A company that runs after-school robotics clubs needs a small wheeled robot that children from ten years up build in class and then use all year. It drives by itself, looks for obstacles by ultrasound and takes the clearer way. It is handled by many children, leaned on, pulled about and driven into furniture on dry indoor floors and table tops. An instructor may do any step that needs heat, solder or solvent.

The children should see the working parts without taking the robot apart. One switch must stop all movement. No child may be able to touch a bare battery terminal or put a cell in backwards. It is a cheap product, so cost matters at every piece.

The maker is a small education firm with a laser cutter and an assembly bench. It has no bending or coating equipment, and any tool it pays for outside must be simple, without powered slides.

| Need | Target or limit |
|---|---|
| Volume | 1,000 kits a year |
| Storage compartment | 220 x 220 x 150 mm |
| Mass, ready to run | at most 650 g |
| Speed on the level | at least 0.5 m/s |
| Floors | slopes of 1 in 10, joints 1 mm high |
| Turning | in a dead end 350 mm wide |
| Obstacle sensing | 5 cm to 3 m, at least 80° to each side |
| Look to both sides and back | within 1 s |
| Battery | rechargeable, 7.4 V nominal |
| Running time | at least 60 min |
| Charging | within 10 h, from the clubs' 9 V adapters, plug 5.5 x 2.1 mm |
| Hand leaning anywhere on top of the body | 50 N |
| Pull on a wheel, along its axle | 70 N |
| Collision, on the front of the chassis | 50 N |

## Design

## What the floor and the children ask

I plan for 560 g with the battery, or 5.5 N. On a 1 in 10 slope the robot needs 0.55 N, plus about 0.27 N of rolling drag at 5%. The harder cases come from hands: 50 N down, 70 N outward on a wheel and 50 N back on the nose.

## Layout

| Choice | Options | Result |
|---|---|---|
| Running gear | two driven wheels and a ball caster | turns on the spot, two motors |
| | four driven wheels | two more motors (65 g) and wheels (about 94 g), less a 25 g caster, give about 694 g: too heavy, and the tyres scrub in turns |
| Chassis | flat 3 mm PETG, slotted together | about 164 g, cut in house; acrylic is 12 g lighter, but may splinter in a fall |
| | 1 mm steel | about 43,000 mm² of plate weighs 335 g; the robot passes 730 g, and folding is outside work |
| | moulded shell | needs a large tool for 1,000 a year |
| Sensing | one sensor on a servo | looks in any direction over 180° |
| | three fixed sensors | leave gaps between three fixed directions |

The chassis is a box of two decks and two side walls, open at front and rear so that motors and battery show.

## Wheels, motors and deck height

I buy plastic 1:48 gear motors with steel shafts: 200 rpm, 0.02 N m lasting and 0.08 N m stalled at 6 V. On 70 mm wheels the slope takes 0.82 N / 2 x 0.035 m = 0.014 N m each. At the 5.5 V that reaches the motors, free speed is about 183 rpm, or 0.67 m/s; level rolling drag leaves about 0.63 m/s.

The 70 mm wheel also sets the deck height. From the axle at 35 mm I take half a gearbox (11.25), a 0.75 mm gap and the 3 mm sheet. The deck's underside is then 20 mm up, exactly the height of a stock ball caster. No packing is needed.

The motors lie along the walls, with 62.4 mm between gearboxes. The 69 mm battery pack cannot lie across that gap, so it lies lengthwise. It is 38 mm wide and leaves about 11 mm between its ties and each gearbox.

## A wheel that goes on without a press

Pushing a tight wheel onto its shaft would load the gearbox and the PETG wall. The hub's double-D socket therefore has 0.1 mm play at its mouth and is 0.05 mm tight only over its last 3 mm. The child slides it on by hand, and an M2 x 8 screw in the shaft's tapped end draws it home. A dry patch locks this screw in the steel. The screw pulls on the floor of an aluminium bush moulded into the hub, so no polypropylene creeps under its head.

The hub's 10 mm neck passes through an 11.5 mm hole in the wall and takes 8.5 of the shaft's 9 mm. The tyre's middle still stands 29.75 mm from the gearbox, with no outer bearing. That is the robot's weakest point. With a hand over the axle, at the deck's edge, one wheel carries 44 N: 44 N x 29.75 mm on the shaft's 10.4 mm³ is 126 MPa. This is far above nylon's yield and about half of mild steel's, so the shafts are steel, though the motors are dearer for it.

## Slots, cement and four screws

Each wall has a 43.7 mm tongue in a 44 mm notch of each deck, which places it lengthwise, and two tenons in closed slots that hold it sideways. The slots are 3.3 mm wide. I take in PETG sheet only up to 3.15 mm, so that it enters; the fit of laser-cut edges is to be tested.

The walls are cemented to the lower deck with a gap-filling solvent cement for PETG, whose hold on laser-cut edges is to be tested. With the motors and battery unplugged and the motor leads slipped out of their clips, the upper deck lifts off after four screws. These go into 6 mm steel posts and have dry locking patches, because liquid locker can crack PETG under stress.

## The looking head

The micro servo stands on foam tape on the nose. Its horn carries a plate, and two slotted blocks hold the sensor upright. The back of the sensor board stands 7.5 mm behind the pan axis, so a screwdriver reaches the horn's screw through the 10 mm between the transducers.

The head weighs about 15 g. Reaching 500°/s in 0.05 s takes roughly 0.001 N m, against 0.05 N m lasting from the servo.

## Power and leads

Loose cells could be reversed, so I buy a welded, sleeved 2 x 18650 pack with protection and a keyed plug. A step-down converter gives motors and servo 5.9 V. With all three stalled they draw about 2.7 A. The slide switch bears only 0.2 A, so it turns on a MOSFET that cuts every drive. The motor bridges bear 1.5 A each, against 1 A at stall. That rating, the driver's pin order and the charger's thresholds must be checked against data sheets before boards are ordered.

Twisted motor pairs go over the upper deck's rear edge and through clips beneath it. The sensor's two pairs hang in a loop that swings with the head. The servo's flat lead curls over the nose and runs back along the left wall.

## Pieces and how they are made

| Piece | Material | Process | What it asks of the shape |
|---|---|---|---|
| Decks, side walls | PETG, 3 mm | laser | flat, with play in every slot |
| Sensor carrier, blocks | PETG, 3 mm | laser; carrier drilled and tapped | tenons, no bends |
| Posts | free-cutting steel, zinc plated | turned | round, tapped at both ends |
| Wheel hubs | polypropylene | moulded over the bush | draft, no undercuts, two-plate tool |
| Hub bushes | aluminium 6061-T6 | turned | one set-up from 9 mm bar |
| Tyres | natural rubber | moulded on a loose mandrel | halves part at the chevrons' points |
| Main board | FR4 | etched, drilled, soldered | 68 x 74 mm |
| Tape pads | foam tape | die-cut | one size for servo and battery |

## Building and repair

1. Set the caster's inserts hot. Screw the motors to the walls and cement the walls to the lower deck.
2. Fit caster, pack, ties and posts.
3. Fit board, clips and servo to the upper deck, then close the box.
4. Fit wheels and head, then plug in, the battery last.

Hot inserts, cement and the hot-melt on the sensor's blocks are the instructor's work.

To change a motor, take off the wheel, the upper deck and the rear post on that side. The gearbox has only 3.2 mm to the post, and the shaft needs 9 mm to leave the wall.

## Check against the brief

| Target | Verdict |
|---|---|
| Compartment | met: about 181 x 196 x 131 mm in 220 x 220 x 150 mm |
| Mass | met on an estimate of 560 g against 650 g; to be weighed |
| Speed | met by calculation: 0.63 m/s for 0.5 m/s |
| Slope | met: 0.014 of 0.02 N m |
| 1 mm joints | to be tested: about 2 N on the caster needs a 1.3 N push, above the motors' lasting 1.1 N but below the 4.2 N they give at stall on 5.5 V |
| Table tops | missed. Infrared sensors under the nose must stop the robot at a table's edge. From 0.63 m/s it needs about 50 mm even at 4 m/s², roughly what the tyres' grip allows, and the nose stands only 25 mm ahead of the caster. The sensors' reach or a lower speed has to be worked out, with their sockets and leads |
| Dead end | met if the robot stands within 30 mm of the middle: it swings in 290 of the 350 mm. Its steering has yet to find the middle by looking sideways |
| Sensing | range met by the sensor's 2 to 400 cm rating, 90° to each side; thin table legs to be tested |
| Look both ways | 360° / 500°/s = 0.72 s; to be tested with the leads' drag |
| Battery voltage | met: 7.4 V |
| Running time | met by calculation: even 0.62 A for both motors on the slope, 0.85 A for a stalled servo and 0.05 A for the electronics, 1.52 A in all, give 71 min, over the 60, from 1.8 Ah, 90% of the pack |
| Charging | met by calculation: at 0.5 A an empty 2 Ah pack takes 4 h, and the charger, which stops after 6 h at most, leaves 2 h for the taper, inside the 10 h. At 0.3 A it would stop with 1.8 Ah, or 90%. The charger sheds up to 1.5 W, and the clubs' adapters must give 0.5 A; both are to be checked |
| 50 N hand | missed. Over the axle the steel shafts bear their 126 MPa, and 41 N x 46 mm / 10.4 mm³ = 181 MPa with the tyre on its outer edge, below mild steel's 235 MPa, but the gearbox's plastic bores are to be tested. More than about 8 mm ahead of the caster's centre, the hand tips the robot forward; at the deck's edge it tips it over sideways from about 42 mm ahead of the axle if the tyre bears at its middle, and from about 56 mm if it bears at its outer edge. The upper deck itself sees about 10 MPa in its middle, and the lower deck roughly 20 MPa at the caster, to be tested. Low feet under the nose's four corners and the tail must catch the tipping, yet clear joints and ramps, and the two needs clash. A ramp met aslant stands up to 4.6 mm high under the corners. With a 5 mm gap, 25 mm ahead of the caster, the robot tips 11° before a foot bears; a hand on the nose's edge, 76 mm up, is then 14 mm ahead of the foot, and the robot's weight balances less than 10 mm. The feet's reach or the caster's place has to be worked out. Neither these feet nor the sensors for a table's edge are in the model below, and both hold up its release |
| 70 N pull | wall about 21 MPa of PETG's roughly 50, screw thread about 2 MPa; the shaft's hold in the gearbox is to be tested |
| 50 N collision | post met at 29 MPa, its steel yielding above 300 MPa; the whole front is to be tested, since the servo lead and the turned head stand 4 to 5 mm ahead of the nose. A bumper must reach past them, or they must move back |
| Visible works, one switch | met: motors and battery show through the open ends, and the switch cuts all three drives |
| Safe battery | cells met: welded, sleeved, on a keyed plug. Terminals missed: the bare pins behind the board's battery socket carry the pack's voltage and need a cover, not in the model yet |
| Use all year | not shown: motors, servo and pack need an endurance run |
| Cost | not costed; every piece and both moulds must be priced before release |

Some other limits stay open. A 70 N pull on one edge of a wheel puts 70 N x 35 mm / 10.4 mm³ = 236 MPa in the shaft, close to mild steel's yield, and may bend it or break the gearbox; a shaft of stronger steel or an outer bearing has to be worked out. Acrylic may crack in a fall from a table, about 4 J from 0.75 m. Decks, walls, sensor carrier and blocks are therefore PETG, which gives where acrylic splinters; the fall is to be tested, as is the softer deck's sag under a hand. The sensor looks out 120 mm above the floor and can miss low objects, so the nose needs a bumper with a touch switch. Its four-way plug and the servo's plug have no key, so the bench paints a dot on one end of each and another beside the pin where that end belongs. Reversed, the sensor's can burn a finger, so the bench also fits it and locks it with hot-melt; children unplug only the two board ends. These are keyed but alike, and exchanging them blinds the robot, so one plug and its socket have one dot, the others two. The two motor plugs are alike as well, and exchanging them makes the robot turn the wrong way, so they and their sockets are dotted in the same manner.

design.py (build123d, millimetres) builds the pieces and their assembly, and ends with product, the parts list, where each made piece names the folder of its shop programs. Its other words: bodies: what moves as one, the first standing still; joins: how the copies of a body hold; joints: a tree, each at 0 in the pose drawn; holds_by: the pair that keeps a setting, or hand, or load; stops: copies that meet at the end of a range; rolls: how it runs on the floor; cables: drawn only; order: each copy with the way it comes from, and how far; show: about six seconds of the product at work; along: threaded on before the wire is fixed; in_place: wound, tied or threaded where it sits; yearly: how many are made in a year; spec: the ratings, loads, sizes and flows of such a product; drives: what moves each axis; tools: tool points with their payload. Part 1 of 2:

FILE: design.py
"""A two-wheeled obstacle-avoiding kit robot. +x is forward, the axle stands above x = 0."""
import math

from build123d import *


# ---- Chassis: two walls cemented to the lower deck, and an upper deck screwed to four posts
SHEET = 3  # extruded PETG, taken in up to 3.15
GROUND_GAP = 20
POST_L, POST_D, POST_CHAMFER = 50, 6, 0.3
POST_DRILL, POST_THREAD = 11, 8  # depths of the M3 holes
DECK_W, DECK_REAR, DECK_NOSE = 112, -4.5, 140
NOSE_W, NOSE_L = 72, 25
CORNER_R = 1
WALL_Y = 50  # inner face
WALL_REAR, WALL_FRONT = -9.5, DECK_NOSE - NOSE_L
NOTCH_X, NOTCH_L = 40, 44  # opening in each long edge of a deck
TAB_PLAY = 0.3
TONGUE_L = NOTCH_L - TAB_PLAY
TENON_L, TENON_XS = 8, (6.5, 100)  # in closed slots of both decks, the rear one by the axle
M3, M3_PITCH, M3_CORE, M3_CLEAR = 3, 0.5, 2.5, 3.4
POST_Y, FRONT_POST_X = 25, 134
REAR_POST_X = 0.5
POSTS = [(x, side * POST_Y) for x in (FRONT_POST_X, REAR_POST_X) for side in (-1, 1)]
SPARE_Y = 43
SPARE_HOLES = [(WALL_FRONT, side * SPARE_Y) for side in (-1, 1)]
UPPER_HOLES = [(98, 0), (80, 0), (REAR_POST_X, -SPARE_Y), (REAR_POST_X, SPARE_Y)]  # spare
LOWER_HOLES = [(120, side * POST_Y) for side in (-1, 1)]  # spare
TAIL_W, TAIL_END = 44, -18  # the lower deck runs on past the battery pack and its lead, as their bumper
LOWER_TOP = GROUND_GAP + SHEET
UPPER_Z = LOWER_TOP + POST_L
UPPER_TOP = UPPER_Z + SHEET

# ---- BO (TT) gear motor 1:48, lying along the inside of each wall
AXLE_Z = 35
GEARBOX_BACK, GEARBOX_FRONT, GEARBOX_W, GEARBOX_T = -11.3, 26.3, 22.5, 18.8
SHAFT_D, SHAFT_FLATS, SHAFT_OUT = 5.4, 3.7, 9
SHAFT_THREAD = 7  # depth of the M2 hole in its end, for the wheel's screw
MOUNT_X, MOUNT_PITCH = 20.5, 17.5
SEAM_Z, CASE_SCREWS = -7, [(-7.5, 7.5), (15.5, -8)]  # the two halves of the gearbox
PEG_X, PEG_D = 11, 4
LUG_X = -14.3
CRADLE_END, CRADLE_T = 37, 17
CAN_D, CAN_T, CAN_END, CAP_END, MOTOR_END = 20.2, 15.1, 43.5, 48, 49.5
ROTOR_BUSH_D, ROTOR_BUSH_L = 4, 2
HOOK_X, HOOK_L, HOOK_W, HOOK_H = 31.5, 4, 4.5, 2.4
STRAP_T, STRAP_W, STRAP_EYE_W = 0.8, 8, 12
TAG_X, TAG_Y, TAG_H = 46, 5.6, 3
WINDOW_L, WINDOW_H = 9, 14  # clears the strap's hook
SHAFT_HOLE, PEG_HOLE = 11.5, 4.5  # the hub's neck passes through the first
MOTOR_SCREWS = [(MOUNT_X, side * MOUNT_PITCH / 2) for side in (-1, 1)]

# ---- Wheel, 70 x 35: tyre, and a hub that is moulded over its metal bush
WHEEL_OUT = 13.5  # from the gearbox to the tyre's inner edge
TYRE_D, TYRE_W, LUG_H = 2 * AXLE_Z, 32.5, 1.5
LUGS, LUG_W, LUG_SWEEP, LUG_DRAFT = 24, 4, 8, 12
DRUM_D, DRUM_WALL, DRUM_DRAFT = 64.4, 2.2, 0.6
TYRE_BORE = DRUM_D - 1.6  # stretched on; the tread grows by as much when fitted, which is not drawn
FLANGE_D, FLANGE_T = 67.4, 2
HUB_W = TYRE_W + FLANGE_T
WEB_Z, WEB_T = 14.5, 2
BOSS_D, BOSS_TOP = 13, 20.5
RIBS, RIB_ROOT, RIB_TIP, RIB_LOW, RIB_HIGH = 8, 1.4, 1.1, 18, 30
HUB_BLEND = 0.5  # at the roots of ribs and flange
GUSSET_R, GUSSET_H = 20, 11  # ribs on the inner side
DRAFT = 1
LEAD_IN = 0.5
NECK_D, NECK_L, NECK_CONE, NECK_GAP = 10, 4, 2.5, 0.5  # reaches through the wall to the gearbox
NECK_Z, SHAFT_END_Z = NECK_GAP - WHEEL_OUT, SHAFT_OUT - WHEEL_OUT
SOCKET_D, SOCKET_FLATS = SHAFT_D - 0.05, SHAFT_FLATS - 0.05  # tight on the end of the BO motor's double-D shaft
SOCKET_GRIP, SOCKET_PLAY = 3, 0.1  # the wheel slides on by hand as far as this grip, and its screw draws it home
BUSH_D, BUSH_BORE, BUSH_CHAMFER = 9, 5.5, 0.3
BUSH_L = BOSS_TOP - SHAFT_END_Z
BUSH_FLOOR, BUSH_HOLE = 1.5, 2.4  # the wheel's screw draws this floor onto the shaft's end
BUSH_GROOVES, GROOVE_W, GROOVE_D = (5, 17), 2, 8  # key it in the hub
RIB_POSE, LUG_POSE = 27, 5

# ---- Ball caster, screwed from below into inserts that lie flush in the lower deck
CASTER_X, CASTER_BALL, CASTER_CUP, CASTER_MOUTH, CASTER_SKIRT, CASTER_LIP = 115, 12.5, 26, 11.6, 4, 16.6
CASTER_DOME_R = 26
CASTER_FLANGE, CASTER_T, CASTER_PCD = 38, 1, 32
CASTER_SCREWS = PolarLocations(CASTER_PCD / 2, 3, 60)
INSERT_D = M3 + 1

# ---- Battery pack of two 18650 cells, tied down on two tape pads between the motors
PAD_L, PAD_W, PAD_T = 24, 14, 1.5  # double-sided foam tape, under the servo too
CELL_D, CELL_L = 18.4, 65  # 18650, IEC 61960
PACK_X, PACK_L, CELL_PITCH, SLEEVE_T, STRIP_T = 25, 69, 18.8, 0.4, 0.2
PACK_H = CELL_D + 2 * SLEEVE_T
PACK_W = CELL_PITCH + PACK_H
CELL_X = PACK_L / 2 - SLEEVE_T - STRIP_T - CELL_L / 2
GUARD_W, GUARD_H, GUARD_T = 30, 13, 1.2  # protection board, inside the sleeve
PACK_WIRE, PACK_OUTLET = 1.4, 2 - PACK_L / 2  # the lead leaves the top of the sleeve
TIE_XS, TIE_W, TIE_T, TIE_HEAD, TIE_SLOT = (10, 42), 3.6, 1.2, (6.2, 6.4, 4.6), (7, 3)

# ---- Main board
BOARD_X, BOARD_L, BOARD_W, BOARD_T, BOARD_R = 38, 68, 74, 1.6, 1
SPACER_D, SPACER_H, BOARD_HOLE = 6, 3, 3.2
BOARD_Z = UPPER_TOP + SPACER_H
BOARD_TOP = BOARD_Z + BOARD_T
BOARD_SCREWS = [(-15, -15), (12, -23.2), (21, 27), (-15, 27)]  # from the board's middle
XH_PITCH, PIN_PITCH, PIN, PIN_TAIL, PIN_HOLE = 2.5, 2.54, 0.64, 3.2, 1  # JST XH and 0.1 inch connectors
PIN_GRIP = PIN - 0.04  # a plug's spring contacts close on the pins
JACK_AT, JACK_FRONT, JACK_W, JACK_H, JACK_AXIS = (-20.3, -25.5), 13.7, 9, 11, 6.5  # 5.5 x 2.1 barrel socket
JACK_PINS, JACK_SLOT = [(0, 0, 90), (-6, 0, 90), (-3, -4.7, 0)], (3, 1)
SWITCH_AT, SWITCH_L, SWITCH_W, SWITCH_H, SWITCH_TRAVEL, SWITCH_LEVER = (-11, -25), 11.6, 4, 4.5, 2.5, 5
MOTOR_SOCKETS = [(9, -31.5), (17.6, -31.5)]  # left motor, right motor
XH_H, XH_FLOOR, XH_PLUG_TOP = 7, 2, 9.8
SENSOR_SOCKETS = [(28, 1.5), (28, 17)]
KK_BASE, KK_PLUG_H = 3.2, 12.8
BATTERY_SOCKET, SERVO_SOCKET = (-24.5, 15), (-23.5, 28)
SIDE_XH_AXIS, SIDE_XH_FLOOR, SIDE_XH_PLUG_END = 3.1, 4.2, 12
ANGLE_FRONT, JUMPER_L = 4, 14

# ---- Head: SG90 servo, round horn, carrier and HC-SR04
PAN_X, HEAD_POSE, PAN_SWEEP = 120, -50, 90
SERVO_L, SERVO_W, SERVO_H, SERVO_AXIS = 22.5, 12, 21.5, 6
SERVO_MID = SERVO_AXIS - SERVO_L / 2
EAR_Z, EAR_T, EAR_L, EAR_PITCH = 15, 2.2, 32.3, 27.8
DOME_D, DOME_H, SPLINE_D, SPLINE_H, SPLINE_TEETH = 11.6, 4, 4.8, 3, 21
SERVO_LEAD_Z, SERVO_WIRE = 4, 1.1
SERVO_Z = UPPER_TOP + PAD_T
SPLINE_TOP = SERVO_H + DOME_H + SPLINE_H
HORN_D, HORN_T, HORN_HUB, HORN_H, HORN_CAP, HORN_PCD = 20, 1.8, 7, 4, 1.2, 15
HORN_TOP = SERVO_Z + SPLINE_TOP + HORN_CAP
CARRIER_L, CARRIER_BACK, CARRIER_FRONT = 45, -14.5, 10
M2, M2_PITCH, M2_CORE, M2_CLEAR = 2, 0.4, 1.6, 2.2
CARRIER_SCREWS, CARRIER_HOLE = [(0, side * HORN_PCD / 2) for side in (-1, 1)], 4.4
CARRIER_TOP = HORN_TOP + SHEET
SENSOR_X, SENSOR_L, SENSOR_H, SENSOR_T = -7.5, 45, 20, 1.6  # a driver reaches the horn's screw between the transducers
SENSOR_HOLES = (41, 16)
EYE_D, EYE_H, EYE_BORE, EYE_DEPTH, EYE_PITCH = 16, 12, 12.8, 5, 26
CRYSTAL_Y, HEADER_Y, CHIP_PITCH = -7.3, 7.7, 16.5
BLOCK_X, BLOCK_SLOT = SENSOR_X + SENSOR_T / 2, SENSOR_T + 0.2  # two slotted blocks, tenoned into the carrier, take the sensor's lower edge
BLOCK_BACK, BLOCK_H, BLOCK_TOE = 6, 5, (SENSOR_H - EYE_D) / 2 - 0.1  # the toe props a transducer

# ---- Leads
WIRE, TWIST_R, TWIST_PITCH = 1.2, 0.65, 14
WIRE_CLIP, WIRE_CLIP_T, WIRE_CLIP_GAP = 10, 1, 2.5  # stuck under the upper deck
CLIPPED_Z = UPPER_Z - WIRE_CLIP_T - WIRE_CLIP_GAP / 2
LEFT_LEAD_Y, RIGHT_LEAD_Y, SERVO_LEAD_Y = -33.5, -44.5, 42
WIRE_CLIPS = [(10, LEFT_LEAD_Y), (10, RIGHT_LEAD_Y), (20, SERVO_LEAD_Y), (85, SERVO_LEAD_Y)]

UP = (Align.CENTER, Align.CENTER, Align.MIN)
DOWN = (Align.CENTER, Align.CENTER, Align.MAX)


def row(count, pitch):
    return [(k - (count - 1) / 2) * pitch for k in range(count)]


def rise(length, draft=DRAFT):
    """How far a drafted face leans over that length."""
    return length * math.tan(math.radians(draft))


# ======== Made pieces

def deck_outline():
    """What both decks share: the chamfered nose, the notches and round-ended slots for the walls, post holes and spare holes."""
    with BuildSketch() as deck:
        half = [(DECK_REAR, DECK_W / 2), (WALL_FRONT, DECK_W / 2), (DECK_NOSE, NOSE_W / 2)]
        Polygon(*[(x, -y) for x, y in half], *half[::-1], align=None)
        fillet(deck.vertices(), CORNER_R)
        with Locations((NOTCH_X, 0)), GridLocations(0, DECK_W, 1, 2):
            Rectangle(NOTCH_L, DECK_W - 2 * WALL_Y + TAB_PLAY, mode=Mode.SUBTRACT)
        with Locations(*[(x, 0) for x in TENON_XS]), GridLocations(0, 2 * WALL_Y + SHEET, 1, 2):
            SlotCenterToCenter(TENON_L, SHEET + TAB_PLAY, mode=Mode.SUBTRACT)
        with Locations(*POSTS, *SPARE_HOLES):
            Circle(M3_CLEAR / 2, mode=Mode.SUBTRACT)
    return deck.sketch


def make_upper_deck():
    outline = deck_outline()
    with BuildPart() as deck:
        extrude(outline, amount=SHEET)
        with Locations((0, 0, SHEET)), Locations(*UPPER_HOLES):
            Hole(M3_CLEAR / 2)
        with Locations((BOARD_X, 0, SHEET)), Locations(*BOARD_SCREWS):
            Hole(M3_CLEAR / 2)
    return deck.part


def make_lower_deck():
    outline = deck_outline()
    with BuildPart() as deck:
        extrude(outline, amount=SHEET)
        with BuildSketch(), Locations((TAIL_END, 0)):
            RectangleRounded(-TAIL_END, TAIL_W, CORNER_R, align=(Align.MIN, Align.CENTER))
        extrude(amount=SHEET)
        with BuildSketch(), Locations(*[(x, 0) for x in TIE_XS]), GridLocations(0, PACK_W + TIE_T, 1, 2):
            SlotOverall(*TIE_SLOT)
        extrude(amount=SHEET, mode=Mode.SUBTRACT)
        with Locations((0, 0, SHEET)), Locations(*LOWER_HOLES):
            Hole(M3_CLEAR / 2)
        with Locations((CASTER_X, 0, SHEET)), Locations(*CASTER_SCREWS):
            Hole(INSERT_D / 2)
    return deck.part


def make_side_wall():
    """Flat in XY, with the axle at the origin."""
    middle = LOWER_TOP + POST_L / 2 - AXLE_Z
    left = (Align.MIN, Align.CENTER)
    with BuildPart() as wall:
        with BuildSketch() as outline:
            with Locations((WALL_REAR, middle)):
                Rectangle(WALL_FRONT - WALL_REAR, POST_L, align=left)
                Rectangle(DECK_REAR - TAB_PLAY - WALL_REAR, POST_L + 2 * SHEET, align=left)  # ears behind the decks
            fillet(outline.vertices().group_by(Axis.X)[0], CORNER_R / 2)
            with Locations((NOTCH_X, middle)):
                Rectangle(TONGUE_L, POST_L + 2 * SHEET)
            with Locations(*[(x, middle) for x in TENON_XS]):
                Rectangle(TENON_L, POST_L + 2 * SHEET)
            with Locations((HOOK_X, 0)):
                Rectangle(WINDOW_L, WINDOW_H, mode=Mode.SUBTRACT)
            Circle(SHAFT_HOLE / 2, mode=Mode.SUBTRACT)
            with Locations((PEG_X, 0)):
                Circle(PEG_HOLE / 2, mode=Mode.SUBTRACT)
            with Locations(*MOTOR_SCREWS):
                Circle(M3_CLEAR / 2, mode=Mode.SUBTRACT)
        extrude(amount=SHEET)
    return wall.part


def make_post():
    with BuildPart() as post:
        Cylinder(POST_D / 2, POST_L, align=UP)
        chamfer(post.edges().filter_by(GeomType.CIRCLE), POST_CHAMFER)
        with Locations(Plane.XY.offset(POST_L), -Plane.XY):
            Hole(M3_CORE / 2, POST_DRILL)
            Hole(M3 / 2, POST_THREAD)
    return post.part


def double_d(d, flats):
    with BuildSketch() as section:
        Circle(d / 2)
        Rectangle(flats, d, mode=Mode.INTERSECT)
    return section.sketch


def bush_outside():
    """The bush before it is drilled; z = 0 lies on the shaft's end."""
    with BuildPart() as blank:
        Cylinder(BUSH_D / 2, BUSH_L, align=UP)
        for z in BUSH_GROOVES:
            with BuildSketch(Plane.XY.offset(z)):
                Circle(BUSH_D / 2)
                Circle(GROOVE_D / 2, mode=Mode.SUBTRACT)
            extrude(amount=GROOVE_W, mode=Mode.SUBTRACT)
    return blank.part


def make_wheel_hub():
    """z = 0 is the tyre's inner edge, the flange is outermost."""
    drum, dish, boss, neck = DRUM_D / 2, DRUM_D / 2 - DRUM_WALL, BOSS_D / 2, NECK_D / 2
    web_top, boss_foot, rim = WEB_Z + WEB_T, NECK_Z + NECK_L + NECK_CONE, drum - rise(TYRE_W, DRUM_DRAFT)
    socket, bush = double_d(SOCKET_D, SOCKET_FLATS), bush_outside()
    guide, grip_z = double_d(SHAFT_D + SOCKET_PLAY, SHAFT_FLATS + SOCKET_PLAY), SHAFT_END_Z - SOCKET_GRIP
    with BuildPart() as rib:
        with BuildSketch(Plane.XZ):
            Polygon((boss - 1, WEB_Z - GUSSET_H - 1), (GUSSET_R, WEB_Z), (dish + 1, WEB_Z), (dish + 1, RIB_HIGH), (boss - 1, RIB_LOW), align=None)
        extrude(amount=RIB_ROOT, both=True)
        with BuildSketch(Plane.YZ):  # drafted both ways from the web
            half = [(RIB_TIP / 2, WEB_Z - GUSSET_H - 1), (RIB_ROOT / 2, WEB_Z + WEB_T / 2), (RIB_TIP / 2, RIB_HIGH)]
            Polygon(*half, *[(-y, z) for y, z in half[::-1]], align=None)
        extrude(amount=drum, mode=Mode.INTERSECT)
    with BuildPart() as hub:
        with BuildSketch(Plane.XZ):
            Polygon((0, NECK_Z), (neck - LEAD_IN, NECK_Z), (neck - rise(NECK_L), NECK_Z + LEAD_IN), (neck, NECK_Z + NECK_L), (boss - rise(WEB_Z - boss_foot), boss_foot),
                    (boss, WEB_Z), (dish, WEB_Z), (dish + rise(WEB_Z, DRUM_DRAFT), 0), (rim - LEAD_IN, 0), (rim, LEAD_IN),
                    (drum, TYRE_W), (FLANGE_D / 2, TYRE_W), (FLANGE_D / 2 - rise(FLANGE_T), HUB_W),
                    (dish, HUB_W), (dish - rise(HUB_W - web_top), web_top), (boss, web_top), (boss - rise(BOSS_TOP - web_top), BOSS_TOP),
                    (0, BOSS_TOP), align=None)
        revolve(axis=Axis.Z)
        fillet(hub.edges().filter_by(GeomType.CIRCLE).filter_by_position(Axis.Z, WEB_Z - 0.01, web_top + 0.01), WEB_T / 2)
        fillet(hub.edges().filter_by(GeomType.CIRCLE).group_by(Axis.Z)[-1], LEAD_IN)
        fillet(hub.edges().filter_by(GeomType.CIRCLE).filter_by_position(Axis.Z, TYRE_W - 0.01, TYRE_W + 0.01).sort_by(SortBy.RADIUS)[0], HUB_BLEND)
        with PolarLocations(0, RIBS):
            add(rib.part)
        flanks = hub.faces().filter_by(GeomType.PLANE).filter_by(lambda f: abs(f.normal_at().Z) < 0.1)
        fillet([edge for flank in flanks for edge in flank.edges() if edge.is_interior], HUB_BLEND)
        with Locations((0, 0, SHAFT_END_Z)):
            add(bush, mode=Mode.SUBTRACT)
        extrude(Plane.XY.offset(NECK_Z) * guide, amount=grip_z - LEAD_IN - NECK_Z, mode=Mode.SUBTRACT)
        loft([Plane.XY.offset(grip_z - LEAD_IN) * guide, Plane.XY.offset(grip_z) * socket], ruled=True, mode=Mode.SUBTRACT)
        extrude(Plane.XY.offset(grip_z) * socket, amount=SOCKET_GRIP, mode=Mode.SUBTRACT)
        chamfer(hub.faces().sort_by(Axis.Z)[0].inner_wires()[0].edges(), LEAD_IN)
    return hub.part


def make_tyre():
    base = TYRE_D / 2 - LUG_H
    with BuildPart() as lug:
        with BuildSketch(Plane.YZ.offset(base - 1)):
            front = [(LUG_SWEEP / 2, -TYRE_W / 2 - 1), (-LUG_SWEEP / 2, 0), (LUG_SWEEP / 2, TYRE_W / 2 + 1)]
            Polygon(*[(y + LUG_W / 2 + 0.4, z) for y, z in front], *[(y - LUG_W / 2 - 0.4, z) for y, z in front[::-1]], align=None)
        extrude(amount=LUG_H + 1.2, taper=LUG_DRAFT)
        Cylinder(TYRE_D / 2, TYRE_W, mode=Mode.INTERSECT)
    with BuildPart() as tyre:
        Cylinder(base, TYRE_W)
        with PolarLocations(0, LUGS):
            add(lug.part)
        Cylinder(TYRE_BORE / 2, TYRE_W, mode=Mode.SUBTRACT)
    return tyre.part


def make_hub_bush():
    blank = bush_outside()
    with BuildPart() as bush:
        add(blank)
        with Locations((0, 0, BUSH_L)):
            CounterBoreHole(BUSH_HOLE / 2, BUSH_BORE / 2, BUSH_L - BUSH_FLOOR)
        chamfer(bush.faces().sort_by(Axis.Z)[-1].inner_wires()[0].edges(), BUSH_CHAMFER)
    return bush.part


def make_servo_pad():
    with BuildPart() as pad:
        with BuildSketch():
            RectangleRounded(PAD_L, PAD_W, CORNER_R)
        extrude(amount=PAD_T)
    return pad.part


def make_sensor_block():
    """Flat in XY; the origin is the middle of the slot's floor, which lies flush with the carrier."""
    tenon, slot = TENON_L / 2, BLOCK_SLOT / 2
    with BuildPart() as block:
        with BuildSketch() as outline:
            Polygon((-tenon, -SHEET), (tenon, -SHEET), (tenon, BLOCK_TOE), (slot, BLOCK_TOE), (slot, 0), (-slot, 0), (-slot, BLOCK_H),
                    (-BLOCK_BACK, BLOCK_H), (-BLOCK_BACK, 0), (-tenon, 0), align=None)
            chamfer(outline.vertices().filter_by(lambda v: abs(v.Y) > LEAD_IN), LEAD_IN)
        extrude(amount=SHEET)
    return block.part


def make_sensor_carrier():
    with BuildPart() as carrier:
        with BuildSketch():
            with Locations(((CARRIER_BACK + CARRIER_FRONT) / 2, 0)):
                RectangleRounded(CARRIER_FRONT - CARRIER_BACK, CARRIER_L, CORNER_R)
            Circle(CARRIER_HOLE / 2, mode=Mode.SUBTRACT)  # takes the head of the horn's screw
            with Locations((BLOCK_X, 0)), GridLocations(0, EYE_PITCH, 1, 2):
                Rectangle(TENON_L + TAB_PLAY, SHEET + TAB_PLAY, mode=Mode.SUBTRACT)
        extrude(amount=SHEET)
        with Locations((0, 0, SHEET)), Locations(*CARRIER_SCREWS):
            Hole(M2 / 2)  # tapped M2
    return carrier.part


def make_main_board():
    with BuildPart() as board:
        with BuildSketch():
            RectangleRounded(BOARD_L, BOARD_W, BOARD_R)
            with Locations(*BOARD_SCREWS):
                Circle(BOARD_HOLE / 2, mode=Mode.SUBTRACT)
            with Locations(*MOTOR_SOCKETS), GridLocations(XH_PITCH, 0, 2, 1):
                Circle(PIN_HOLE / 2, mode=Mode.SUBTRACT)
            with Locations(*SENSOR_SOCKETS, SERVO_SOCKET), GridLocations(0, PIN_PITCH, 1, 3):
                Circle(PIN_HOLE / 2, mode=Mode.SUBTRACT)
            with Locations(BATTERY_SOCKET), GridLocations(0, XH_PITCH, 1, 3):
                Circle(PIN_HOLE / 2, mode=Mode.SUBTRACT)
            with Locations(SWITCH_AT), GridLocations(PIN_PITCH, 0, 3, 1):
                Circle(PIN_HOLE / 2, mode=Mode.SUBTRACT)
            for x, y, turn in JACK_PINS:
                with Locations(JACK_AT), Locations((x, y)):
                    SlotOverall(*JACK_SLOT, rotation=turn, mode=Mode.SUBTRACT)
        extrude(amount=BOARD_T)
    return board.part


# ======== Bought: gear motor. The face that lies on the wall is z = 0, the shaft is the z axis, the can points to +x

def make_gearbox():
    middle = -GEARBOX_T / 2
    with BuildPart() as box:
        with Locations(((GEARBOX_BACK + GEARBOX_FRONT) / 2, 0, middle)):
            Box(GEARBOX_FRONT - GEARBOX_BACK, GEARBOX_W, GEARBOX_T)
        fillet(box.edges().filter_by(Axis.Z).group_by(Axis.X)[0], 5)
        chamfer(box.faces().sort_by(Axis.Z)[0].edges() + box.faces().sort_by(Axis.Z)[-1].edges(), 0.5)
        with BuildSketch(Plane.XY.offset(SEAM_Z)), Locations(((GEARBOX_BACK + GEARBOX_FRONT) / 2, 0)):  # seam
            Rectangle(GEARBOX_FRONT - GEARBOX_BACK, GEARBOX_W)
            with Locations((5, 0)):
                RectangleRounded(GEARBOX_FRONT - GEARBOX_BACK + 9.4, GEARBOX_W - 0.6, 4.7, mode=Mode.SUBTRACT)
        extrude(amount=0.3, mode=Mode.SUBTRACT)
        with Locations((0, 0, -GEARBOX_T)), Locations(*CASE_SCREWS):  # sunk heads of the screws that close it
            Cylinder(2, 2, align=UP, mode=Mode.SUBTRACT)
            with Locations((0, 0, 0.7)):
                Cylinder(1.7, 1.3, align=UP)
                with PolarLocations(0, 2, angular_range=180):
                    Box(2, 0.5, 0.8, align=UP, mode=Mode.SUBTRACT)
        with BuildSketch(Plane.YZ.offset(GEARBOX_FRONT)), Locations((0, middle)):  # cradle round the can
            Circle(GEARBOX_W / 2 - 0.1)
            Rectangle(GEARBOX_W, CRADLE_T, mode=Mode.INTERSECT)
        extrude(amount=CRADLE_END - GEARBOX_FRONT)
        with Locations((HOOK_X, 0, middle)):
            Box(HOOK_L, HOOK_W, CRADLE_T + 2 * HOOK_H)
        with BuildSketch(Plane.YZ.offset(GEARBOX_FRONT)), Locations((0, middle)):
            Circle(CAN_D / 2)
            Rectangle(CAN_D, CAN_T, mode=Mode.INTERSECT)
        extrude(amount=CRADLE_END - GEARBOX_FRONT, mode=Mode.SUBTRACT)
        with Locations((LUG_X + 0.5, 0, middle)):
            Box(6, 5.4, 2.6)
        with Locations((PEG_X, 0)):
            Cylinder(PEG_D / 2, 2, align=UP)
        with Locations((LUG_X, 0), *MOTOR_SCREWS):
            Hole(M3 / 2 + 0.05)
        Hole(SHAFT_D / 2 + 0.1, GEARBOX_T - 2)
    return box.part


def make_motor_can():
    with BuildPart() as can:
        with BuildSketch(Plane.YZ.offset(GEARBOX_FRONT)), Locations((0, -GEARBOX_T / 2)):
            Circle(CAN_D / 2)
            Rectangle(CAN_D, CAN_T, mode=Mode.INTERSECT)
        extrude(amount=CAN_END - GEARBOX_FRONT)
        with Locations((CAN_END, 0, -GEARBOX_T / 2)), GridLocations(0, CAN_D, 1, 2):
            Box(4, 1, 3, mode=Mode.SUBTRACT)  # notches of the claws that hold the end cap
    return can.part


def make_motor_end_cap():
    with BuildPart() as cap:
        with BuildSketch(Plane.YZ.offset(CAN_END)), Locations((0, -GEARBOX_T / 2)):
            Circle(CAN_D / 2)
            Rectangle(CAN_D, CAN_T, mode=Mode.INTERSECT)
        extrude(amount=CAP_END - CAN_END)
        with BuildSketch(Plane.YZ.offset(CAP_END)), Locations((0, -GEARBOX_T / 2)):
            Circle(5)
        extrude(amount=MOTOR_END - CAP_END)
        with Locations(Plane.YZ.offset(MOTOR_END)), Locations((0, -GEARBOX_T / 2)):
            Hole(ROTOR_BUSH_D / 2, ROTOR_BUSH_L + 0.2)
    return cap.part


def make_rotor_bush():
    with BuildPart() as bush:
        with BuildSketch(Plane.YZ.offset(MOTOR_END - 0.2)), Locations((0, -GEARBOX_T / 2)):
            Circle(ROTOR_BUSH_D / 2)
        extrude(amount=-ROTOR_BUSH_L)
        with Locations(Plane.YZ.offset(MOTOR_END)), Locations((0, -GEARBOX_T / 2)):
            Hole(1, 0.7)  # down to the end of the rotor's shaft
    return bush.part


def make_motor_tag():
    with BuildPart() as tag:
        Box(2.2, 0.4, TAG_H, align=DOWN)
    return tag.part


def make_motor_strap():
    start = HOOK_X - HOOK_L / 2 - 2
    with BuildPart() as strap:
        with BuildSketch(Plane.XZ) as loop:
            with Locations((start, -GEARBOX_T / 2)):
                Rectangle(MOTOR_END + STRAP_T - start, CRADLE_T + 2 * STRAP_T, align=(Align.MIN, Align.CENTER))
                fillet(loop.vertices().group_by(Axis.X)[-1], 2)
                Rectangle(MOTOR_END - start, CRADLE_T, align=(Align.MIN, Align.CENTER), mode=Mode.SUBTRACT)
            fillet(loop.vertices().filter_by_position(Axis.X, MOTOR_END - 0.01, MOTOR_END + 0.01), 2 - STRAP_T)
        extrude(amount=STRAP_EYE_W / 2, both=True)
        with Locations((CRADLE_END, 0)), GridLocations(0, STRAP_W + STRAP_EYE_W, 1, 2):
            Box(MOTOR_END, STRAP_EYE_W, 3 * GEARBOX_T, align=(Align.MIN, Align.CENTER, Align.CENTER), mode=Mode.SUBTRACT)
        with Locations((HOOK_X, 0)):
            Box(HOOK_L, HOOK_W + 0.4, 3 * GEARBOX_T, mode=Mode.SUBTRACT)
    return strap.part


def make_motor_shaft():
    section = double_d(SHAFT_D, SHAFT_FLATS)
    with BuildPart() as shaft:
        extrude(section, amount=SHAFT_OUT)
        Cylinder(SHAFT_D / 2, GEARBOX_T - 2.2, align=DOWN)
        with Locations((0, 0, SHAFT_OUT)):
            Hole(M2 / 2, SHAFT_THREAD)  # tapped M2
    return shaft.part


# ======== Bought: caster and battery pack

def make_caster_cup():
    cup = CASTER_CUP / 2
    with BuildPart() as caster:
        with BuildSketch(Plane.XZ):
            with BuildLine():
                Polyline((CASTER_MOUTH / 2, -CASTER_LIP), (0, -CASTER_LIP), (0, 0), (CASTER_FLANGE / 2, 0), (CASTER_FLANGE / 2, -CASTER_T), (cup, -CASTER_T), (cup, -CASTER_SKIRT))
                RadiusArc((cup, -CASTER_SKIRT), (CASTER_MOUTH / 2, -CASTER_LIP), CASTER_DOME_R)
            make_face()
        revolve(axis=Axis.Z)
        with Locations((0, 0, CASTER_BALL / 2 - GROUND_GAP)):
            Sphere(CASTER_BALL / 2 + 0.1, mode=Mode.SUBTRACT)
        with Locations(*CASTER_SCREWS):
            Hole(M3_CLEAR / 2)
    return caster.part


def make_caster_ball():
    with BuildPart() as ball:
        Sphere(CASTER_BALL / 2)
    return ball.part


def make_pack_sleeve():
    """Shrink sleeve and end boards, closed round cells, strips and protection board. Its middle is the origin."""
    with BuildPart() as sleeve:
        with BuildSketch(Plane.YZ):
            SlotOverall(PACK_W, PACK_H)
        extrude(amount=PACK_L / 2, both=True)
        fillet(sleeve.edges().group_by(Axis.X)[0] + sleeve.edges().group_by(Axis.X)[-1], 2 * SLEEVE_T)
        with BuildSketch(Plane.YZ):
            SlotOverall(PACK_W - 2 * SLEEVE_T, CELL_D)
        extrude(amount=PACK_L / 2 - SLEEVE_T, both=True, mode=Mode.SUBTRACT)
        with Locations((PACK_OUTLET, 0, PACK_H / 2)):
            Box(PACK_WIRE + 0.4, 3 * PACK_WIRE + 0.8, 4 * SLEEVE_T, mode=Mode.SUBTRACT)
    return sleeve.part


def make_pack_strip(length):
    """Nickel strip, welded to the cells' ends."""
    with BuildPart() as strip:
        Box(length, 6, STRIP_T, align=UP)
    return strip.part


def make_cell():
    with BuildPart() as cell:
        Cylinder(CELL_D / 2, CELL_L - 1.2, align=UP)
        chamfer(cell.edges().filter_by(GeomType.CIRCLE), 0.4)
        Cylinder(3.3, CELL_L, align=UP)
    return cell.part


def make_protection_board():
    with BuildPart() as guard:
        Box(GUARD_W, GUARD_H, GUARD_T, align=UP)
        with Locations((0, -1, GUARD_T)), GridLocations(7, 0, 2, 1):
            Box(5, 4, 1.5, align=UP)  # cell monitor and cut-off switch
        with Locations((0, -5, GUARD_T)), GridLocations(3, 0, 8, 1):
            Box(1.2, 2, 0.6, align=UP)
    return guard.part


def make_pack_tie():
    """Over the pack, down through the deck's slots and closed under the deck, whose underside is z = 0."""
    high = SHEET + PAD_T + PACK_H
    with BuildPart() as tie:
        with BuildSketch(Plane.YZ) as loop:
            with Locations((0, high / 2)):
                Rectangle(PACK_W + 2 * TIE_T, high + 2 * TIE_T)
                fillet(loop.vertices().group_by(Axis.Y)[-1], PACK_H / 2 + TIE_T)
                fillet(loop.vertices().group_by(Axis.Y)[0], TIE_T)
            Rectangle(PACK_W, high - PACK_H / 2, align=(Align.CENTER, Align.MIN), mode=Mode.SUBTRACT)
            with Locations((0, high - PACK_H / 2)):
                SlotOverall(PACK_W, PACK_H, mode=Mode.SUBTRACT)
        extrude(amount=TIE_W / 2, both=True)
        with Locations((0, (PACK_W + TIE_T) / 2)):
            Box(*TIE_HEAD, align=DOWN)
    return tie.part


# ======== Bought: servo. It stands on z = 0, the output is the z axis

def make_servo_case():
    with BuildPart() as case:
        with BuildSketch(), Locations((SERVO_MID, 0)):
            RectangleRounded(SERVO_L, SERVO_W, 0.8)
        extrude(amount=SERVO_H)
        for z in (SERVO_LEAD_Z + 1, EAR_Z + EAR_T + 0.4):  # seams between floor, middle and lid
            with BuildSketch(Plane.XY.offset(z)), Locations((SERVO_MID, 0)):
                Rectangle(SERVO_L, SERVO_W)
                RectangleRounded(SERVO_L - 0.4, SERVO_W - 0.4, 0.6, mode=Mode.SUBTRACT)
            extrude(amount=0.25, mode=Mode.SUBTRACT)
        with BuildSketch(Plane.XY.offset(EAR_Z)), Locations((SERVO_MID, 0)):
            RectangleRounded(EAR_L, SERVO_W - 0.4, 1)
            with GridLocations(EAR_PITCH, 0, 2, 1):
                Circle(1, mode=Mode.SUBTRACT)
            with GridLocations(EAR_L, 0, 2, 1):
                Rectangle(EAR_L - EAR_PITCH, 1.1, mode=Mode.SUBTRACT)
        extrude(amount=EAR_T)
        with BuildSketch(Plane.XY.offset(SERVO_H)):  # domes over the output gear and the gear pin
            Circle(DOME_D / 2)
            with Locations((-DOME_D / 2, 0)):
                Circle(2.8)
        extrude(amount=DOME_H)
        fillet(case.faces().sort_by(Axis.Z)[-1].edges(), 0.4)
        with Locations((0, 0, SERVO_H + DOME_H)):
            Hole(SPLINE_D / 2 + 0.1, DOME_H)
        with Locations((SERVO_AXIS, 0, SERVO_LEAD_Z)):
            Box(2, 3 * SERVO_WIRE + 0.6, SERVO_WIRE + 0.4, mode=Mode.SUBTRACT)  # the lead's outlet
    return case.part


def spline_section():
    with BuildSketch() as spline:
        Polygon(*[Vector(SPLINE_D / 2 - 0.25 * (k % 2), 0).rotate(Axis.Z, k * 180 / SPLINE_TEETH) for k in range(2 * SPLINE_TEETH)], align=None)
    return spline.sketch


def make_servo_output():
    spline = spline_section()
    with BuildPart() as output:
        extrude(spline, amount=-SPLINE_H + 0.3)
        with Locations((0, 0, -SPLINE_H + 0.3)):
            Cylinder(SPLINE_D / 2, DOME_H, align=DOWN)
        Hole(1, 5)  # M2
    return output.part


def make_servo_horn():
    """z = 0 lies on the end of the spline."""
    spline = spline_section()
    with BuildPart() as horn:
        with Locations((0, 0, HORN_CAP)):
            Cylinder(HORN_D / 2, HORN_T, align=DOWN)
            Cylinder(HORN_HUB / 2, HORN_H, align=DOWN)
            Hole(M2_CLEAR / 2)
            with PolarLocations(HORN_PCD / 2, 4):
                Hole(M2_CLEAR / 2)
        extrude(spline, amount=-HORN_H, mode=Mode.SUBTRACT)
    return horn.part


# ======== Bought: ultrasonic sensor. Its back lies on z = 0, it looks along +z

def make_sensor_board():
    with BuildPart() as board:
        Box(SENSOR_L, SENSOR_H, SENSOR_T, align=UP)
        with GridLocations(*SENSOR_HOLES, 2, 2):
            Hole(1)
        with Locations((0, HEADER_Y)), GridLocations(PIN_PITCH, 0, 4, 1):
            Hole(PIN_HOLE / 2)
    return board.part


def make_transducer():
    with BuildPart() as can:
        Cylinder(EYE_D / 2, EYE_H, align=UP)
        fillet(can.edges().group_by(Axis.Z)[-1], 0.6)
        with Locations((0, 0, EYE_H)):
            Hole(EYE_BORE / 2, EYE_DEPTH)
        with Locations((0, 0, EYE_H - EYE_DEPTH)):
            Cone(1.5, 3.6, 3, align=UP)  # radiator
            with Locations((0, 0, 1.5)):
                Cone(0.8, 3.3, 1.5, align=UP, mode=Mode.SUBTRACT)
    return can.part


def make_transducer_mesh():
    with BuildPart() as mesh:
        Cylinder(EYE_BORE / 2, EYE_DEPTH - 0.4, align=UP)
        with Locations((0, 0, 0.3)):
            Cylinder(EYE_BORE / 2 - 0.5, EYE_DEPTH - 0.9, align=UP, mode=Mode.SUBTRACT)
        Cylinder(3.8, 0.3, align=UP, mode=Mode.SUBTRACT)
        with BuildSketch(Plane.XY.offset(EYE_DEPTH - 0.4)):
            with Locations(*[(x, y) for x in row(9, 1.1) for y in row(9, 1.1) if math.hypot(x, y) < 4.6]):
                Rectangle(0.85, 0.85)
        extrude(amount=-0.5, mode=Mode.SUBTRACT)
    return mesh.part


def make_sensor_crystal():
    with BuildPart() as crystal:
        with BuildSketch():
            SlotOverall(11, 4.6)
        extrude(amount=0.6)
        with BuildSketch():
            SlotOverall(10, 3.7)
        extrude(amount=3.5)
        fillet(crystal.edges().group_by(Axis.Z)[-1], 0.5)
    return crystal.part


def make_sensor_chip():
    with BuildPart() as chip:  # SO-14
        Box(3.9, 8.7, 1.6, align=DOWN)
        with GridLocations(0, 1.27, 1, 7):
            Box(6, 0.4, 0.6, align=DOWN)
    return chip.part


def make_sensor_passives():
    with BuildPart() as passives:  # a row of 0603 resistors and capacitors
        Box(1, 11, 0.1, align=DOWN)
        with GridLocations(0, 1.4, 1, 8):
            Box(1.6, 0.8, 0.6, align=DOWN)
    return passives.part


def make_sensor_header():
    with BuildPart() as header:
        Box(4 * PIN_PITCH, PIN_PITCH, PIN_PITCH, align=DOWN)
        with GridLocations(PIN_PITCH, 0, 4, 1):
            Box(PIN, PIN, PIN_PITCH, align=DOWN, mode=Mode.SUBTRACT)
    return header.part


def make_sensor_pin():
    with BuildPart() as pin:
        with Locations((0, 0, SENSOR_T)):
            Box(PIN, PIN, SENSOR_T + PIN_PITCH + 6, align=DOWN)
            Cone(0.95, 0.35, 1.2, align=UP)  # solder
    return pin.part


# ======== Bought: sockets and plugs. A socket stands on the board at z = 0, its row of pins centred on the origin

def jumper_plug(ways):
    """0.1 inch socket housing: the mouth is at z = 0, the wires leave at +z."""
    with BuildPart() as plug:
        Box(ways * PIN_PITCH, PIN_PITCH - 0.04, JUMPER_L, align=UP)
        with GridLocations(PIN_PITCH, 0, ways, 1):
            Box(PIN_GRIP, PIN_GRIP, 7, align=UP, mode=Mode.SUBTRACT)
            with Locations((0, 0, JUMPER_L)):
                Box(1.8, 1.8, 2, align=DOWN, mode=Mode.SUBTRACT)
            with Locations((0, -PIN_PITCH / 2, 7)):
                Box(1.5, 0.8, 3, mode=Mode.SUBTRACT)  # latch windows
    return plug.part


def make_sensor_plug():
    return jumper_plug(4)


def make_servo_plug():
    return jumper_plug(3)


def make_servo_header():
    """Right-angled, the pins point to -x."""
    with BuildPart() as header:
        with Locations((PIN_PITCH / 2 - ANGLE_FRONT, 0)):
            Box(PIN_PITCH, 3 * PIN_PITCH, PIN_PITCH, align=UP)
        with Locations((0, 0, (PIN_PITCH + PIN) / 2)), GridLocations(0, PIN_PITCH, 1, 3):
            Box(PIN, PIN, PIN_TAIL + (PIN_PITCH + PIN) / 2, align=DOWN)
            Box(ANGLE_FRONT + 6, PIN, PIN, align=(Align.MAX, Align.CENTER, Align.MAX))
    return header.part


def make_motor_socket():
    with BuildPart() as socket:  # JST B2B-XH-A
        with Locations((0, 0.5)):
            Box(7.4, 5.75, XH_H, align=UP)
            with Locations((0, 0, XH_FLOOR)):
                Box(5.9, 4.2, XH_H, align=UP, mode=Mode.SUBTRACT)
        with Locations((0, -2, XH_FLOOR + 1)), GridLocations(4, 0, 2, 1):
            Box(1.1, 1, XH_H, align=UP, mode=Mode.SUBTRACT)  # keyways
        with GridLocations(XH_PITCH, 0, 2, 1):
            with Locations((0, -2.4, 0.6)):
                Box(1, 1, 1, align=UP, mode=Mode.SUBTRACT)
            with Locations((0, 0, -PIN_TAIL)):
                Box(PIN, PIN, PIN_TAIL + XH_H - 0.5, align=UP)
    return socket.part


def make_motor_plug():
    with BuildPart() as plug:  # JST XHP-2
        with Locations((0, 0.5, XH_FLOOR)):
            Box(5.8, 4.1, XH_PLUG_TOP - XH_FLOOR, align=UP)
        with Locations((0, 0.5, XH_PLUG_TOP)):
            Box(7.3, 5.7, 1, align=DOWN)
        with Locations((0, -1.9, XH_FLOOR + 1.2)), GridLocations(4, 0, 2, 1):
            Box(0.9, 0.9, XH_PLUG_TOP - XH_FLOOR - 1.2, align=UP)  # keys
        with GridLocations(XH_PITCH, 0, 2, 1):
            Box(PIN_GRIP, PIN_GRIP, XH_H, align=UP, mode=Mode.SUBTRACT)
            with Locations((0, 0, XH_PLUG_TOP)):
                Box(1.8, 2.2, 2, align=DOWN, mode=Mode.SUBTRACT)
    return plug.part


def make_battery_socket():
    with BuildPart() as socket:  # JST S3B-XH-A, its mouth to -x
        with Locations((-5.7, 0)):
            Box(7, 9.9, 2 * SIDE_XH_AXIS, align=UP)
        with Locations((-SIDE_XH_FLOOR, 0, SIDE_XH_AXIS)):
            Box(6, 8.4, 4.2, align=(Align.MAX, Align.CENTER, Align.CENTER), mode=Mode.SUBTRACT)
            with Locations((-1, 0, 2.6)), GridLocations(0, 6.5, 1, 2):
                Box(6, 1.1, 1.2, align=(Align.MAX, Align.CENTER, Align.CENTER), mode=Mode.SUBTRACT)  # keyways
        with Locations((0, 0, SIDE_XH_AXIS + PIN / 2)), GridLocations(0, XH_PITCH, 1, 3):
            Box(PIN, PIN, PIN_TAIL + SIDE_XH_AXIS + PIN / 2, align=DOWN)
            Box(8.7, PIN, PIN, align=(Align.MAX, Align.CENTER, Align.MAX))
    return socket.part


def make_battery_plug():
    back = (Align.MAX, Align.CENTER, Align.CENTER)
    with BuildPart() as plug:  # JST XHP-3
        with Locations((-SIDE_XH_FLOOR, 0, SIDE_XH_AXIS)):
            Box(SIDE_XH_PLUG_END - SIDE_XH_FLOOR, 8.3, 4.1, align=back)
            with Locations((-1.2, 0, 2.4)), GridLocations(0, 6.5, 1, 2):
                Box(SIDE_XH_PLUG_END - SIDE_XH_FLOOR - 1.2, 0.9, 0.9, align=back)  # keys
            with GridLocations(0, XH_PITCH, 1, 3):
                Box(5, PIN_GRIP, PIN_GRIP, align=back, mode=Mode.SUBTRACT)
        with Locations((1 - SIDE_XH_PLUG_END, 0, SIDE_XH_AXIS)):
            Box(1, 9.8, 5.7, align=back)
            with GridLocations(0, XH_PITCH, 1, 3):
                Box(2, 1.8, 2.2, mode=Mode.SUBTRACT)
    return plug.part


def make_port_header():
    with BuildPart() as header:  # 2510 friction-lock header, 3 ways
        Box(5.8, 3 * PIN_PITCH, KK_BASE, align=UP)
        with Locations((-2.5, 0)):
            Box(0.8, 2 * PIN_PITCH, 11.5, align=UP)  # lock wall, which keys the plug
        with GridLocations(0, PIN_PITCH, 1, 3):
            with Locations((2.9, 0)):
                Box(1.4, 0.9, 2, align=UP, mode=Mode.SUBTRACT)
            with Locations((0, 0, -PIN_TAIL)):
                Box(PIN, PIN, PIN_TAIL + 10.7, align=UP)
    return header.part


def make_port_plug():
    with BuildPart() as plug:  # 2510 housing, 3 ways
        with Locations((0.4, 0)):
            Box(4.9, 8.4, KK_PLUG_H, align=UP)
        with Locations((-2.45, 0)), GridLocations(0, 7, 1, 2):
            Box(0.9, 1.4, KK_PLUG_H, align=UP)  # key ribs
        with GridLocations(0, PIN_PITCH, 1, 3):
            Box(PIN_GRIP, PIN_GRIP, 8, align=UP, mode=Mode.SUBTRACT)
            with Locations((0, 0, KK_PLUG_H)):
                Box(2.6, 1.9, 2, align=DOWN, mode=Mode.SUBTRACT)
            with Locations((2.85, 0, 1)):
                Box(0.8, 1.1, 6, align=UP, mode=Mode.SUBTRACT)  # latch windows
    return plug.part


def make_jack_body():
    """The centre pin's terminal is at the origin, the plug comes from -x."""
    start = (Align.MIN, Align.CENTER, Align.MIN)
    with BuildPart() as body:
        with Locations((-JACK_FRONT, 0)):
            Box(3.5, JACK_W, JACK_H, align=start)
            Box(JACK_FRONT - 0.2, JACK_W, JACK_AXIS, align=start)
        with BuildSketch(Plane.YZ.offset(-JACK_FRONT)), Locations((0, JACK_AXIS)):
            Circle(JACK_W / 2 - 0.4)
        extrude(amount=JACK_FRONT - 0.2)
        with BuildSketch(Plane.YZ.offset(-JACK_FRONT)), Locations((0, JACK_AXIS)):
            Circle(3.2)
        extrude(amount=9.5, mode=Mode.SUBTRACT)
        with Locations(JACK_PINS[1][:2]):
            Box(0.4, 3.4, 1, align=UP, mode=Mode.SUBTRACT)  # seat of the sleeve's terminal
    return body.part


def make_jack_contacts():
    with BuildPart() as metal:
        for (x, y, turn), height in zip(JACK_PINS, (JACK_AXIS, 1, 3.8)):
            with Locations((x, y, -PIN_TAIL)):
                Box(2.2, 0.4, PIN_TAIL + height, align=UP, rotation=(0, 0, turn))
            with Locations((x, y)):
                Box(3.4, 0.4, 1, align=UP, rotation=(0, 0, turn))  # shoulder on the board
        with BuildSketch(Plane.YZ.offset(-0.2)), Locations((0, JACK_AXIS)):
            Circle(1.7)  # the centre pin's rivet
        extrude(amount=0.7)
        with BuildSketch(Plane.YZ.offset(9.5 - JACK_FRONT)), Locations((0, JACK_AXIS)):
            Circle(1)
        extrude(amount=-8.5)
    return metal.part


def make_switch_body():
    with BuildPart() as body:
        Box(SWITCH_L, SWITCH_W, SWITCH_H, align=UP)
        with Locations((0, 0, SWITCH_H)):
            Box(2.5 + SWITCH_TRAVEL, 2.2, 2, align=DOWN, mode=Mode.SUBTRACT)
        with GridLocations(PIN_PITCH, 0, 3, 1):
            Box(0.6, 0.4, PIN_TAIL, align=DOWN)
    return body.part


def make_switch_lever():
    with BuildPart() as lever:
        with Locations((0, 0, SWITCH_H - 1.95)):
            Box(2.5, 2, SWITCH_LEVER + 1.95, align=UP)
    return lever.part


# ======== Bought: fasteners

def make_pan_screw(d, length, head, high):
    with BuildPart() as screw:
        with BuildSketch(Plane.XZ):
            with BuildLine():
                Polyline((0.28 * head, high), (0, high), (0, -length), (0.38 * d, -length), (d / 2, 0.12 * d - length), (d / 2, 0), (head / 2, 0), (head / 2, 0.45 * high))
                RadiusArc((head / 2, 0.45 * high), (0.28 * head, high), -0.75 * high)
            make_face()
        revolve(axis=Axis.Z)
        with Locations((0, 0, high)), PolarLocations(0, 2, angular_range=180):
            Box(0.5 * head, 0.12 * head, 0.6 * high, align=DOWN, mode=Mode.SUBTRACT)  # cross recess
    return screw.part


def make_m3_screw(length):
    return make_pan_screw(M3, length, 5.6, 2.4)


def make_m2_screw(length):
    return make_pan_screw(M2, length, 4, 1.6)


def make_insert():
    with BuildPart() as insert:
        Cylinder(INSERT_D / 2, SHEET, align=DOWN)
        Hole(M3 / 2)
    return insert.part


def make_nut():
    with BuildPart() as nut:
        with BuildSketch():
            RegularPolygon(5.5 / 2, 6, major_radius=False)
            Circle(M3 / 2, mode=Mode.SUBTRACT)
        extrude(amount=2.4)
    return nut.part


def make_lock_nut():
    hexagon = make_nut()
    with BuildPart() as nut:
        add(hexagon)
        Cylinder(2.6, 4, align=UP)  # crown with the nylon ring
        chamfer(nut.edges().group_by(Axis.Z)[-1], 0.4)
        Hole(M3 / 2)
    return nut.part


def make_wire_clip():
    """Its adhesive face is z = 0; the lead runs along x, inside the hook."""
    with BuildPart() as clip:
        Box(WIRE_CLIP, WIRE_CLIP, WIRE_CLIP_T, align=DOWN)
        with BuildSketch(Plane.YZ), Locations((0, -WIRE_CLIP_T - WIRE_CLIP_GAP / 2)):
            RectangleRounded(WIRE_CLIP - 2 * WIRE_CLIP_T, WIRE_CLIP_GAP + 2 * WIRE_CLIP_T, WIRE_CLIP_T)
            Rectangle(WIRE_CLIP - 4 * WIRE_CLIP_T, WIRE_CLIP_GAP, mode=Mode.SUBTRACT)
            with Locations((WIRE_CLIP / 4, WIRE_CLIP_GAP / 2)):
                Rectangle(WIRE_CLIP / 4, WIRE_CLIP_T, align=(Align.MIN, Align.MAX), mode=Mode.SUBTRACT)  # mouth
        extrude(amount=WIRE_CLIP / 4, both=True)
    return clip.part


def make_spacer():
    with BuildPart() as spacer:
        Cylinder(SPACER_D / 2, SPACER_H, align=UP)
        Hole(BOARD_HOLE / 2)
    return spacer.part


# ======== Places. Copy 1 of a pair is on the robot's right (-y), copy 2 on its left

FLIP = Rot(180, 0, 0)
MOTORS = [Pos(0, side * WALL_Y, AXLE_Z) * Rot(-90 * side, 0, 0) for side in (-1, 1)]
HUBS = [motor * Pos(0, 0, WHEEL_OUT) * Rot(0, 0, RIB_POSE) for motor in MOTORS]
BUSHES = [hub * Pos(0, 0, SHAFT_END_Z) for hub in HUBS]
TRACK = 2 * (WALL_Y + WHEEL_OUT) + TYRE_W
CASTER = Pos(CASTER_X, 0, GROUND_GAP)
PACK = Pos(PACK_X, 0, LOWER_TOP + PAD_T + PACK_H / 2)
CELLS = [PACK * Pos(CELL_X - side * CELL_L / 2, side * CELL_PITCH / 2) * Rot(0, 90 * side, 0) for side in (-1, 1)]
CELLS_FRONT, CELLS_REAR = (PACK * Plane((CELL_X + end * CELL_L / 2, 0, 0), x_dir=(0, end, 0), z_dir=(end, 0, 0)).location for end in (1, -1))
BOARD = Pos(BOARD_X, 0, BOARD_TOP)
SERVO_PLUG = BOARD * Pos(*SERVO_SOCKET) * Plane((-ANGLE_FRONT, 0, PIN_PITCH / 2), x_dir=(0, 1, 0), z_dir=(-1, 0, 0)).location
SERVO = Pos(PAN_X, 0, SERVO_Z)
HEAD = Pos(PAN_X, 0, 0) * Rot(0, 0, HEAD_POSE)
SENSOR = HEAD * Plane((SENSOR_X, 0, CARRIER_TOP + SENSOR_H / 2), x_dir=(0, 1, 0), z_dir=(1, 0, 0)).location
SENSOR_PLUG = SENSOR * Pos(0, HEADER_Y, -PIN_PITCH) * FLIP
EYES = [SENSOR * Pos(x, 0, SENSOR_T) for x in row(2, EYE_PITCH)]


def point(place, x=0.0, y=0.0, z=0.0):
    return (place * Pos(x, y, z)).position


def way(place, x, y, z):
    return point(place, x, y, z) - place.position


# ======== Leads

def stop(at, heading, body="frame"):
    return [body, [round(v, 2) for v in Vector(at)], [round(v, 3) for v in Vector(heading).normalized()]]

def laid_along(path, start, end, offsets, turns_per_mm=0.0, across=(0, 1, 0), step=TWIST_PITCH / 4, body="frame"):
    """One list of stops for each wire of a lead whose middle runs through path: side by side, or twisted."""
    middle = Edge.make_spline([Vector(p) for p in path], [Vector(start).normalized(), Vector(end).normalized()], scale=False)
    count = round(middle.length / step)
    wires, side = [[] for _ in offsets], Vector(across)
    for k in range(count + 1):
        at, ahead = middle @ (k / count), middle % (k / count)
        side = (side - ahead * side.dot(ahead)).normalized()
        out = side.rotate(Axis((0, 0, 0), ahead), 360 * turns_per_mm * middle.length * k / count)
        for wire, offset in zip(wires, offsets):
            wire.append(stop(at + out * offset, ahead + ahead.cross(out) * (2 * math.pi * turns_per_mm * offset), body))
    return wires


def twisted(path, start, end, across, body="frame"):
    return laid_along(path, start, end, (-TWIST_R, TWIST_R), 1 / TWIST_PITCH, across, body=body)


def cable(through, finish, d=WIRE):
    return {"d": d, "finish": finish, "through": through}


BLACK, RED, ORANGE, BROWN = "black plastic", "#a8524c plastic", "#c98a5e plastic", "#7d6468 plastic"


def motor_lead(socket, path, motor):
    """From its plug, back over the board, down behind the upper deck, through its clip and on to the motor's tags."""
    plug = BOARD * Pos(*socket)
    tags = sorted((point(motor, TAG_X, y, -(GEARBOX_T + CAN_T) / 2 - TAG_H + 0.8) for y in (-TAG_Y, TAG_Y)), key=lambda p: p.Z)
    pair = twisted(path, Vector(path[1]) - Vector(path[0]), (0.6, 0, -1), (1, 0, 0))
    return [cable([stop(point(plug, x, 0, XH_PLUG_TOP - 1.5), (0, 0, 1)), *wire, stop(tag, (0.5, 0, -1))], finish)
            for x, wire, tag, finish in zip(row(2, XH_PITCH), pair, tags, (BLACK, RED))]


def sensor_lead(socket, path, loop, pins, sensor_pins):
    """From its tall plug, in a free span behind the servo, and up to the back of the sensor in a loop that swings with the head."""
    plug = BOARD * Pos(*socket)
    fixed = twisted(path, (0, 0, 1), Vector(path[-1]) - Vector(path[-2]), (0, 1, 0))
    swinging = twisted(loop, (1, 0.7, 0.6), (-1, -0.3, 0.4), (0, 1, 0), "head")
    return [cable([stop(point(plug, 0, y, KK_BASE + KK_PLUG_H - 1.5), (0, 0, 1)), *arch, *bight,
                   stop(point(SENSOR_PLUG, x, 0, JUMPER_L + 3), way(SENSOR_PLUG, 0, 0, -1), "head"),
                   stop(point(SENSOR_PLUG, x, 0, JUMPER_L - 1.5), way(SENSOR_PLUG, 0, 0, -1), "head")], finish)
            for y, arch, bight, x, finish in zip(pins, fixed, swinging, sensor_pins, (BLACK, RED))]


def servo_lead():
    """Flat, three wires: over the nose, in behind the left post, through two clips and up round the upper deck's rear edge."""
    outlet = point(SERVO, SERVO_AXIS - 0.8, 0, SERVO_LEAD_Z)
    free = laid_along([outlet, *SERVO_LEAD_PATH], (1, 0, 0), (-1, 0.1, 0.5), row(3, SERVO_WIRE), step=5)
    clipped = laid_along(SERVO_LEAD_RUN, (-1, 0, 0), (0.5, -0.1, 1), row(3, SERVO_WIRE), step=5)
    return [cable([*curl, *run, stop(point(SERVO_PLUG, x, 0, JUMPER_L + 2), (1, 0, 0)), stop(point(SERVO_PLUG, x, 0, JUMPER_L - 1.5), (1, 0, 0))], finish, SERVO_WIRE)
            for curl, run, x, finish in zip(free, clipped, row(3, PIN_PITCH), (BROWN, RED, ORANGE))]


def battery_lead():
    """Thermistor, minus and plus: from the top of the pack, up behind the upper deck and into the plug."""
    plug = BOARD * Pos(*BATTERY_SOCKET)
    outlets = [point(PACK, PACK_OUTLET, y, PACK_H / 2 - 1) for y in row(3, PACK_WIRE + 0.1)]
    mouths = [point(plug, 0.8 - SIDE_XH_PLUG_END, y, SIDE_XH_AXIS) for y in row(3, XH_PITCH)]
    return [cable([stop(outlet, (0, 0, 1)), stop(outlet + (0, 0, 6), (0, 0, 1)), stop(mouth + (-12, -2, -10), (0, 0.3, 1)),
                   stop(mouth + (-3, 0, 0), (1, 0, 0)), stop(mouth, (1, 0, 0))], finish, PACK_WIRE)
            for outlet, mouth, finish in zip(outlets, mouths, (ORANGE, BLACK, RED))]


LEFT_MOTOR_PATH = [(44.5, -31.5, 95), (35, -32, 99), (23, -32, 99), (8, -32, 97), (-3, -32, 93), (-7, -32, 84), (-7.5, -33, 75),
                   *[(x, LEFT_LEAD_Y, CLIPPED_Z) for x in (-4, 3, 9, 15)], (25, -30, 68.5), (33, -15, 67), (34, 12, 67), (35, 24, 62), (39, 27, 50)]
RIGHT_MOTOR_PATH = [(56.3, -31.3, 96), (56.5, -30, 103), (50, -30, 106.5), (39, -32, 104), (27, -36, 100.5), (12, -41, 98), (0, -45, 93), (-6.5, -46, 84), (-7.5, -45.5, 75),
                    *[(x, RIGHT_LEAD_Y, CLIPPED_Z) for x in (-4, 3, 9, 15)], (25, -41, 66), (33, -32, 58), (39, -27, 50)]
TRIGGER_PATH = [(65, 1, 102), (62.5, 1, 110), (63.5, 0.5, 118), (68, 0, 119.5), (74, 1.5, 114), (80, 3, 107), (85, 6, 100)]
ECHO_PATH = [(66, 17, 102), (65.5, 17, 110), (66, 18, 116.5), (62, 21.5, 117.5), (60, 23.5, 111), (65, 23.5, 104), (75, 22, 97)]
TRIGGER_LOOP = [(119, 27, 87), (123, 30.5, 94), (123.5, 30.5, 104), (119, 32, 115), (109, 31, 123)]
ECHO_LOOP = [(116, 29, 87), (120, 32, 94), (120.5, 31.5, 104), (114, 33, 114), (103, 30, 122)]
SERVO_LEAD_PATH = [(133, 0, 81), (140, 1, 79), (143.5, 3, 73), (142.5, 5, 66), (139.5, 7, 59), (136, 12, 54), (131, 20, 51.5), (128, 31, 52), (123, 41, 58), (114, 45, 66)]
